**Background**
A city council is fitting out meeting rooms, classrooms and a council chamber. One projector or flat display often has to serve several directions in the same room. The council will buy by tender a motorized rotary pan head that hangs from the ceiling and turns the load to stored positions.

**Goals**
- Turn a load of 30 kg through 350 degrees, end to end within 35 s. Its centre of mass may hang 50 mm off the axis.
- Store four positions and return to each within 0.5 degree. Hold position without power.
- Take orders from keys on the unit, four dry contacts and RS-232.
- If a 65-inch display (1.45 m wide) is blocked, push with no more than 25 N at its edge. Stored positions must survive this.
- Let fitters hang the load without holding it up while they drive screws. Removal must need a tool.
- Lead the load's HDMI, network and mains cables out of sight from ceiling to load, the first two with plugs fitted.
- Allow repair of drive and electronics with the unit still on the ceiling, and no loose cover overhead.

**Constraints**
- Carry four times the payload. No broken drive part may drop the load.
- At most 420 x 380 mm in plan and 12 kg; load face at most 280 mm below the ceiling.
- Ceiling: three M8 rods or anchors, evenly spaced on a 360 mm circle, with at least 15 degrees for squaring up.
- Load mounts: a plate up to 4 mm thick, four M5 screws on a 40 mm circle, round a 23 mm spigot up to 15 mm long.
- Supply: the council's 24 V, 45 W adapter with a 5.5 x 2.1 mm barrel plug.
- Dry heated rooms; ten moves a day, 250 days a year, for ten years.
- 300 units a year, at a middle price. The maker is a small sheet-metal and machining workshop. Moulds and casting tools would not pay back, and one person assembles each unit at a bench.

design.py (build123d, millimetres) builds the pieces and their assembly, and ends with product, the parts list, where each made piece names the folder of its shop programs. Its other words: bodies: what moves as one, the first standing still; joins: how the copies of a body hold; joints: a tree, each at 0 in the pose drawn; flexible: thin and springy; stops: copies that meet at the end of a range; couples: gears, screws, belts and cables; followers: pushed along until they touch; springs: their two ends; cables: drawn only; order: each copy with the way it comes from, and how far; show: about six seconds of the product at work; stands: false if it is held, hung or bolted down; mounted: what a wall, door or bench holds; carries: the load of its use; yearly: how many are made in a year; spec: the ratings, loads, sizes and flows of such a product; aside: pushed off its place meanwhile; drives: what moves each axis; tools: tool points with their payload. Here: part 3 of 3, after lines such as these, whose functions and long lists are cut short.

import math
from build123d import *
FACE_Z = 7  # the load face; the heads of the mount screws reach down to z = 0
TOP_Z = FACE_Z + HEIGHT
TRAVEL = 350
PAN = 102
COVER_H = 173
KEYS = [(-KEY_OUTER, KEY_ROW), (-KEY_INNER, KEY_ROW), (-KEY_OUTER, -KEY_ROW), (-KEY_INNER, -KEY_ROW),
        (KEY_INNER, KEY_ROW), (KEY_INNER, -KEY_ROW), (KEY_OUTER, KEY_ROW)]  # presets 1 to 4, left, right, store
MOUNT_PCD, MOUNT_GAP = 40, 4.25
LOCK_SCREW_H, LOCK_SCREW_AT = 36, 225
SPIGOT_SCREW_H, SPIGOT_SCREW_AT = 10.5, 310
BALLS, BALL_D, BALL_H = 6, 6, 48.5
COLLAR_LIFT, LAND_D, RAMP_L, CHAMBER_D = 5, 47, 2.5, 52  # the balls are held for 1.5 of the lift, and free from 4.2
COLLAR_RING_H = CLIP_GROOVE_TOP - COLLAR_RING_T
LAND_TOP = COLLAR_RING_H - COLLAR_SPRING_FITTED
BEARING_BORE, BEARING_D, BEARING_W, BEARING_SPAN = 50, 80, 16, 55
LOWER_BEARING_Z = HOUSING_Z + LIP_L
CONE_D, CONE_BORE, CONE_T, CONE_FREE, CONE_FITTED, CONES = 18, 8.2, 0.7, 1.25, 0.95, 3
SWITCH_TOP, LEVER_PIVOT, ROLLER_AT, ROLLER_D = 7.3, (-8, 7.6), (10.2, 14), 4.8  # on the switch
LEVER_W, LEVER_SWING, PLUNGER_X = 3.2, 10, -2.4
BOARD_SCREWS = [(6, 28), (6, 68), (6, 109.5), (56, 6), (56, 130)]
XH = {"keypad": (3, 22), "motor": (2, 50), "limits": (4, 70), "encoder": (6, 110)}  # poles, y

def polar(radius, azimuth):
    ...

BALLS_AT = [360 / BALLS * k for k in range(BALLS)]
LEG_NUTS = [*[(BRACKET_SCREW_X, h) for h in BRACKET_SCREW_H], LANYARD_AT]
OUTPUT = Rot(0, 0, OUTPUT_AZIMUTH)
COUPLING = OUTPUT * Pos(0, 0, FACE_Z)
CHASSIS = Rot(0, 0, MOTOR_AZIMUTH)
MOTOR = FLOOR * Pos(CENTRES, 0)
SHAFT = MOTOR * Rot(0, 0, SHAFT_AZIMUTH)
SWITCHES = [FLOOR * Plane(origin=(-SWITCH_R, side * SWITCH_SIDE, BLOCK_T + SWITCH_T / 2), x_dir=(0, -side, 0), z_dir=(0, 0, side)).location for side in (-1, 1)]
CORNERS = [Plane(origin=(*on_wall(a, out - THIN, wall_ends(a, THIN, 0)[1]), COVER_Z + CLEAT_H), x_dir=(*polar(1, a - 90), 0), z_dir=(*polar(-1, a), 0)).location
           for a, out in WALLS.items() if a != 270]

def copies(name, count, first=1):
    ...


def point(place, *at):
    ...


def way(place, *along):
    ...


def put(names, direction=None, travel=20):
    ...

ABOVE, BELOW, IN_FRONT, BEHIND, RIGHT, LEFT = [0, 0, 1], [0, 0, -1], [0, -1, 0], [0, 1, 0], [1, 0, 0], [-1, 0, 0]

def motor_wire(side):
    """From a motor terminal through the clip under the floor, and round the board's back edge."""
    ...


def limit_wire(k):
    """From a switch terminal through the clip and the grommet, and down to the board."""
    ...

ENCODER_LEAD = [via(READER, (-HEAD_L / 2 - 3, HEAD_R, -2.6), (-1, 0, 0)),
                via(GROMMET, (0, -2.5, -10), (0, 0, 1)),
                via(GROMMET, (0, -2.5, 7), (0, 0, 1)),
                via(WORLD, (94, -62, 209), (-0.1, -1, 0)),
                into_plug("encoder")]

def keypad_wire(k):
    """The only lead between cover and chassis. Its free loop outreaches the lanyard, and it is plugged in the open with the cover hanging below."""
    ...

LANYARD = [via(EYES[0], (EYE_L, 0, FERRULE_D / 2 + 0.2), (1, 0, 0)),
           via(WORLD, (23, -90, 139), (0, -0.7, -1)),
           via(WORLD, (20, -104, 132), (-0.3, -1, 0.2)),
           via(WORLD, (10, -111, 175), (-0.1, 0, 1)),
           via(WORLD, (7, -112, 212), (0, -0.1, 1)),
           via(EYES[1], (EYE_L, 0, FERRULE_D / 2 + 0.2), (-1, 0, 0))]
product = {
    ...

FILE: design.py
    "bodies": {
        "frame": ["Top plate-1"],
        "spindle": ["Spindle-1", *copies("Bearing inner ring", 2), "Inner spacer-1", "Parallel key-1", "Spindle pulley-1", "Cam disc-1",
                    *copies("Disc screw", 4), "Tab washer-1", "Locknut-1", "Encoder ring-1", "Coupling-1", *copies("Lock ball", BALLS), "Collar spring-1", "Collar ring-1",
                    "Coupling set screw-1", "Spigot set screw-1", "Socket spring-1", *copies("Mount screw", 4)],
        "collar": ["Collar-1"],
        # The pulley turns with its hub until the clutch slips
        "motor shaft": ["Gearmotor shaft-1", "Clutch hub-1", *copies("Pulley set screw", 2), *copies("Friction lining", 2), "Motor pulley-1", "Pulley flange-1",
                        *copies("Disc spring", CONES), "Clutch nut-1"],
        "lever 1": ["Switch lever-1"],
        "lever 2": ["Switch lever-2"],
    },
    "joins": [
        *[[ring, "Spindle-1", "press"] for ring in copies("Bearing inner ring", 2)],
        ["Encoder ring-1", "Spindle pulley-1", "glue"],
        *[[pad, leaf, "press"] for pad, leaf in zip(copies("Friction pad", 2), copies("Pad spring", 2))],
        ["Stop dowel-1", "Stop block-1", "press"],
        ["Collar ring-1", "Coupling-1", "snap"],
        ["Socket spring-1", "Coupling-1", "press"],  # its first coils are wound into the seat
        *[[nut, "Chassis-1", "press"] for nut in copies("Chassis nut", 4) + copies("Bracket nut", len(LEG_NUTS), 5)],
        ["Bracket nut-8", "Lanyard anchor-1", "press"],
        *[[nut, "Reader bracket-1", "press"] for nut in copies("Bracket nut", 2)],
        *[[part, "Board bracket-1", "press"] for part in copies("Bracket nut", 2, 3) + copies("Standoff", len(BOARD_SCREWS))],
        *[[angle, "Cover-1", "weld"] for angle in [*copies("Corner cleat", len(CORNERS)), "Lanyard anchor-1"]],  # spot welds, before coating
        ["Centring ring-1", "Cover-1", "weld"],  # tacked at its rim, on a plug through both holes
        ["Cable sleeve-1", "Top plate-1", "snap"],
        ["Grommet-1", "Chassis-1", "snap"],
        ["Cable clip-1", "Chassis-1", "glue"], ["Cable clip-2", "Chassis-1", "glue"], ["Cable clip-3", "Board bracket-1", "glue"], ["Cable clip-4", "Cover-1", "glue"],
        ["Keypad board-1", "Cover-1", "glue"],
        ["Keypad spacer-1", "Keypad board-1", "glue"], ["Keypad film-1", "Keypad spacer-1", "glue"],  # the spacer is adhesive on both faces
        ["Keypad tail socket-1", "Keypad board-1", "solder"],
        ["Keypad tail plug-1", "Keypad tail socket-1", "press"],  # it has a latch
        *[[part, "Control board-1", "solder"] for part in ["Serial socket-1", "Fuse holder-1", "Power socket-1", "Contact header-1"]],
        *[[f"{name.capitalize()} socket-1", "Control board-1", "solder"] for name in XH],
        *[[f"{name.capitalize()} plug-1", f"{name.capitalize()} socket-1", "press"] for name in XH],
        ["Dust plug-1", "Serial socket-1", "press"],
    ],
    "joints": [
        {"name": "pan", "type": "hinge", "on": "frame", "moves": "spindle", "at": [0, 0, LOWER_BEARING_Z + (BEARING_SPAN + BEARING_W) / 2],
         "axis": [0, 0, 1], "range": [-PAN, TRAVEL - PAN]},
        {"name": "motor", "type": "hinge", "on": "frame", "moves": "motor shaft", "at": point(MOTOR, 0, 0, 0), "axis": [0, 0, 1]},
        {"name": "release", "type": "slide", "on": "spindle", "moves": "collar", "at": [0, 0, FACE_Z + BALL_H], "axis": [0, 0, 1], "range": [0, COLLAR_LIFT]},
        *[{"name": f"limit {k}", "type": "hinge", "on": "frame", "moves": f"lever {k}", "at": point(place, *LEVER_PIVOT), "axis": way(place, 0, 0, -1),
           "range": [0, LEVER_SWING]} for k, place in enumerate(SWITCHES, 1)],
    ],
    "stops": [{"joint": "release", "at": 0, "between": ["Collar-1", "Coupling-1"]}, {"joint": "release", "at": COLLAR_LIFT, "between": ["Collar-1", "Collar ring-1"]}],
    # The switches end the travel. The cam would meet the dowel 1.6 degrees beyond either end.
    "followers": [{"joint": f"limit {k}", "between": [f"Switch lever-{k}", "Cam disc-1"], "toward": -1} for k in (1, 2)],
    "couples": [{"follows": "motor", "drive": "pan", "between": ["Motor pulley-1", "Spindle pulley-1"], "belt": "Belt-1"}],
    # 8 rpm and 3 N m through 18:72 give 12 degrees a second and 11 N m; the driver's current limit keeps it to 10, below the clutch's 12.
    "drives": [{"joint": "pan", "by": ["Gearmotor-1", "Gearmotor shaft-1"], "rated": 5, "peak": 10, "speed": 12}],
    "tools": [{"on": "Coupling-1", "at": [0, 0, FACE_Z], "payload_kg": 30}],
    "carries": [{"on": ["Coupling-1"], "newtons": 300}],
    "springs": [{"copy": "Collar spring-1", "from": ["collar", point(COUPLING, 0, 0, LAND_TOP)], "to": ["spindle", point(COUPLING, 0, 0, COLLAR_RING_H)]}],
    # Rails: 24 V 1.88 A from the outside adapter, through the barrel socket, a 1 A slow fuse and a polarity diode;
    #        5 V 0.5 A from the step-down module on the control board, for controller, transceiver, encoder and keypad.
    # Gearmotor, 0.8 A at 3 N m: DRV8870 bridge, limited to 0.74 A by its shunt; two wires of 0.34 mm2 to the 2-pole plug.
    # Limit switches: normally closed, in series with the motor, each bridged by a diode; four wires of 0.34 mm2 to the 4-pole plug.
    # Encoder readhead: the controller's SPI port; a screened lead of six cores to the 6-pole plug.
    # Keypad: a resistor ladder on an analogue input; three wires of 0.14 mm2 to the 3-pole plug, pin 1 to pin 1. Any key stops a move.
    # Preset contacts and RS-232 end at the green header and the RJ45 socket. There is no brake, fan or stop button.
    "cables": [
        *[{"d": 1.6, "finish": colour, "through": motor_wire(side)} for side, colour in ((1, "red plastic"), (-1, "black plastic"))],
        *[{"d": 1.6, "finish": "blue plastic", "through": limit_wire(k)} for k in range(4)],
        {"d": 3.5, "finish": "grey plastic", "through": ENCODER_LEAD},
        *[{"d": 1, "finish": "white plastic", "through": keypad_wire(k)} for k in (-1, 0, 1)],
        {"d": 1.5, "finish": "steel", "through": LANYARD},
    ],
    "order": [
        {"group": "pulley", "steps": [put("Spindle pulley-1"), put("Cam disc-1", BELOW), put(copies("Disc screw", 4), BELOW), put("Encoder ring-1", ABOVE)]},
        # Each spacer has a pilot as it goes in: the inner one the spindle, the outer one the housing's bore
        {"group": "shaft", "steps": [put("Spindle-1"), put(["Bearing outer ring-1", "Bearing inner ring-1"], ABOVE, 125), put("Inner spacer-1", ABOVE, 110)]},
        *[{"group": f"brake {k}", "steps": [put(f"Pad spring-{k}"), put(f"Friction pad-{k}", ABOVE)]} for k in (1, 2)],
        {"group": "bearing unit", "steps": [
            put("Bearing housing-1"), put("@shaft", ABOVE, 140), put("Outer spacer-1", ABOVE, 110),
            put(["Bearing outer ring-2", "Bearing inner ring-2"], ABOVE, 70),
            put("Bearing cap-1", ABOVE, 50), put(copies("Cap screw", 4), ABOVE),
            put("@brake 1", ABOVE), put("@brake 2", ABOVE), put(copies("Leaf screw", 4), ABOVE),
            put("Parallel key-1", way(OUTPUT, 1, 0, 0), 8),
            put("@pulley", ABOVE, 50), put("Tab washer-1", ABOVE), put("Locknut-1", ABOVE)]},
        {"group": "stop", "steps": [put("Stop block-1"), put("Stop dowel-1", ABOVE)]},
        *[{"group": f"limit {k}", "steps": [put(f"Switch block-{k}"), put([f"Limit switch-{k}", f"Switch lever-{k}"], ABOVE),
                                            put(copies("Switch screw", 2, 2 * k - 1), ABOVE)]} for k in (1, 2)],
        {"group": "reader", "steps": [put("Reader bracket-1"), put(copies("Bracket nut", 2), way(CHASSIS, 0, -1, 0), 5),
                                      put("Encoder readhead-1", BELOW), put(copies("Readhead screw", 2), ABOVE)]},
        {"group": "board", "steps": [
            put("Control board-1"),
            put(["Serial socket-1", "Fuse holder-1", "Power socket-1", "Contact header-1", *[f"{name.capitalize()} socket-1" for name in XH]], RIGHT)]},
        {"group": "controller", "steps": [
            put("Board bracket-1"), put(copies("Bracket nut", 2, 3), BEHIND, 5), put(copies("Standoff", len(BOARD_SCREWS)), LEFT),
            put("@board", RIGHT), put(copies("Board screw", len(BOARD_SCREWS)), RIGHT), put("Cable clip-3", LEFT)]},
        {"group": "keypad", "steps": [put("Keypad board-1"), put("Keypad tail socket-1", BEHIND), put("Keypad spacer-1", IN_FRONT),
                                      put(copies("Key dome", len(KEYS)), IN_FRONT), put("Keypad film-1", IN_FRONT)]},
        {"group": "anchor", "steps": [put("Lanyard anchor-1"), put("Bracket nut-8", BELOW)]},
        {"group": "cover", "steps": [
            put("Cover-1"), put(copies("Corner cleat", len(CORNERS)), ABOVE, 60), put("Centring ring-1", ABOVE, COVER_H), put("@anchor", ABOVE, 50),
            put("@keypad", IN_FRONT), put("Keypad tail plug-1", BEHIND, 10), put("Cable clip-4", BEHIND),
            put("Lanyard eye-2", ABOVE, 40), put("Lanyard screw-2", ABOVE, 40)]},
        {"group": "plate", "steps": [put("Top plate-1"), put("Cable sleeve-1", ABOVE)]},

        {"group": "unit", "steps": [
            put("Chassis-1"), put(copies("Chassis nut", 4), BELOW), put(copies("Bracket nut", len(LEG_NUTS), 5), way(CHASSIS, 0, -1, 0), 5),
            put("Grommet-1", way(CHASSIS, 0, 1, 0)),
            put("Cable clip-1", ABOVE), put("Cable clip-2", BELOW),
            put("@bearing unit", ABOVE, 220), put(copies("Housing screw", 4), BELOW),
            put("@stop", way(CHASSIS, -1, 0, 0), 40), put(copies("Block screw", 2), BELOW),
            *[put(f"@limit {k}", way(CHASSIS, -1, 0, 0), 40) for k in (1, 2)], put(copies("Setting screw", 4), BELOW),
            put("Motor plate-1", way(CHASSIS, 1, 0, 0), 70), put(copies("Tension screw", 4), ABOVE),
            put(["Gearmotor-1", "Gearmotor shaft-1"], BELOW, 50), put(copies("Motor screw", 3), ABOVE),
            put("Clutch hub-1", ABOVE, 40), put("Pulley set screw-1", way(SHAFT, 1, 0, 0)), put("Pulley set screw-2", way(SHAFT, 0, 1, 0)),
            *[put(name, ABOVE, 45) for name in ["Friction lining-1", "Motor pulley-1", "Belt-1", "Friction lining-2", "Pulley flange-1",
                                                *copies("Disc spring", CONES), "Clutch nut-1"]],
            put("@reader", ABOVE, 60), put(copies("Reader screw", 2), way(CHASSIS, 0, 1, 0)),
            put("@plate", ABOVE), put(copies("Chassis screw", 4), BELOW),
            # The controller stands on the chassis: the unit is wired, run and set before the cover goes on
            put("@controller", way(CHASSIS, 0, 1, 0), 80), put(copies("Bracket screw", 2), way(CHASSIS, 0, 1, 0)),
            put([f"{name.capitalize()} plug-1" for name in XH], RIGHT, 10),
            put("Lanyard eye-1", way(CHASSIS, 0, 1, 0)), put("Lanyard screw-1", way(CHASSIS, 0, 1, 0)),
            put("@cover", BELOW, 225), put(copies("Cover screw", 6), BELOW), put(copies("Cover screw", 2, 7), IN_FRONT),
            put("Fuse-1", IN_FRONT, 30), put(["Fuse cap-1", "Dust plug-1"], IN_FRONT)]},
        put("Coupling-1"), put("Socket spring-1", BELOW, 30), put(copies("Mount screw", 4), BELOW), put("Spigot set screw-1", way(OUTPUT, *polar(1, SPIGOT_SCREW_AT), 0)),
        *[put(ball, way(OUTPUT, *polar(1, a), 0), 10) for ball, a in zip(copies("Lock ball", BALLS), BALLS_AT)],
        put("Collar-1", ABOVE, 30), put("Collar spring-1", ABOVE), put("Collar ring-1", ABOVE),
        # With the collar lifted, the nose pushes the balls outward
        {**put("@unit", ABOVE, 50), "aside": {"Collar-1": [0, 0, COLLAR_LIFT],
                                              **{ball: way(OUTPUT, *polar(2, a), 0) for ball, a in zip(copies("Lock ball", BALLS), BALLS_AT)}}},
        put("Coupling set screw-1", way(OUTPUT, *polar(1, LOCK_SCREW_AT), 0)),
    ],
    "show": [{"move": {"pan": preset - PAN}, "seconds": seconds} for preset, seconds in ((0, 1.2), (90, 1), (180, 1), (TRAVEL, 1.5), (PAN, 2))],
    "stands": False,
    "mounted": ["Top plate-1"],
    "spec": {
        "size": [373.3, 332, TOP_Z],  # 250 to the load face; the mount screws stand below it
        "grams": 9000,
        "volts": 24, "watts": 45,  # the adapter's rating; the unit draws 20 W at most
        "mates": [["Coupling-1", f"PCD {MOUNT_PCD}"]],
        "loads": [{"on": "Coupling-1", "newtons": 1200, "way": [0, 0, -1]}, {"joint": "pan", "newton_metres": 12}],
    },
}
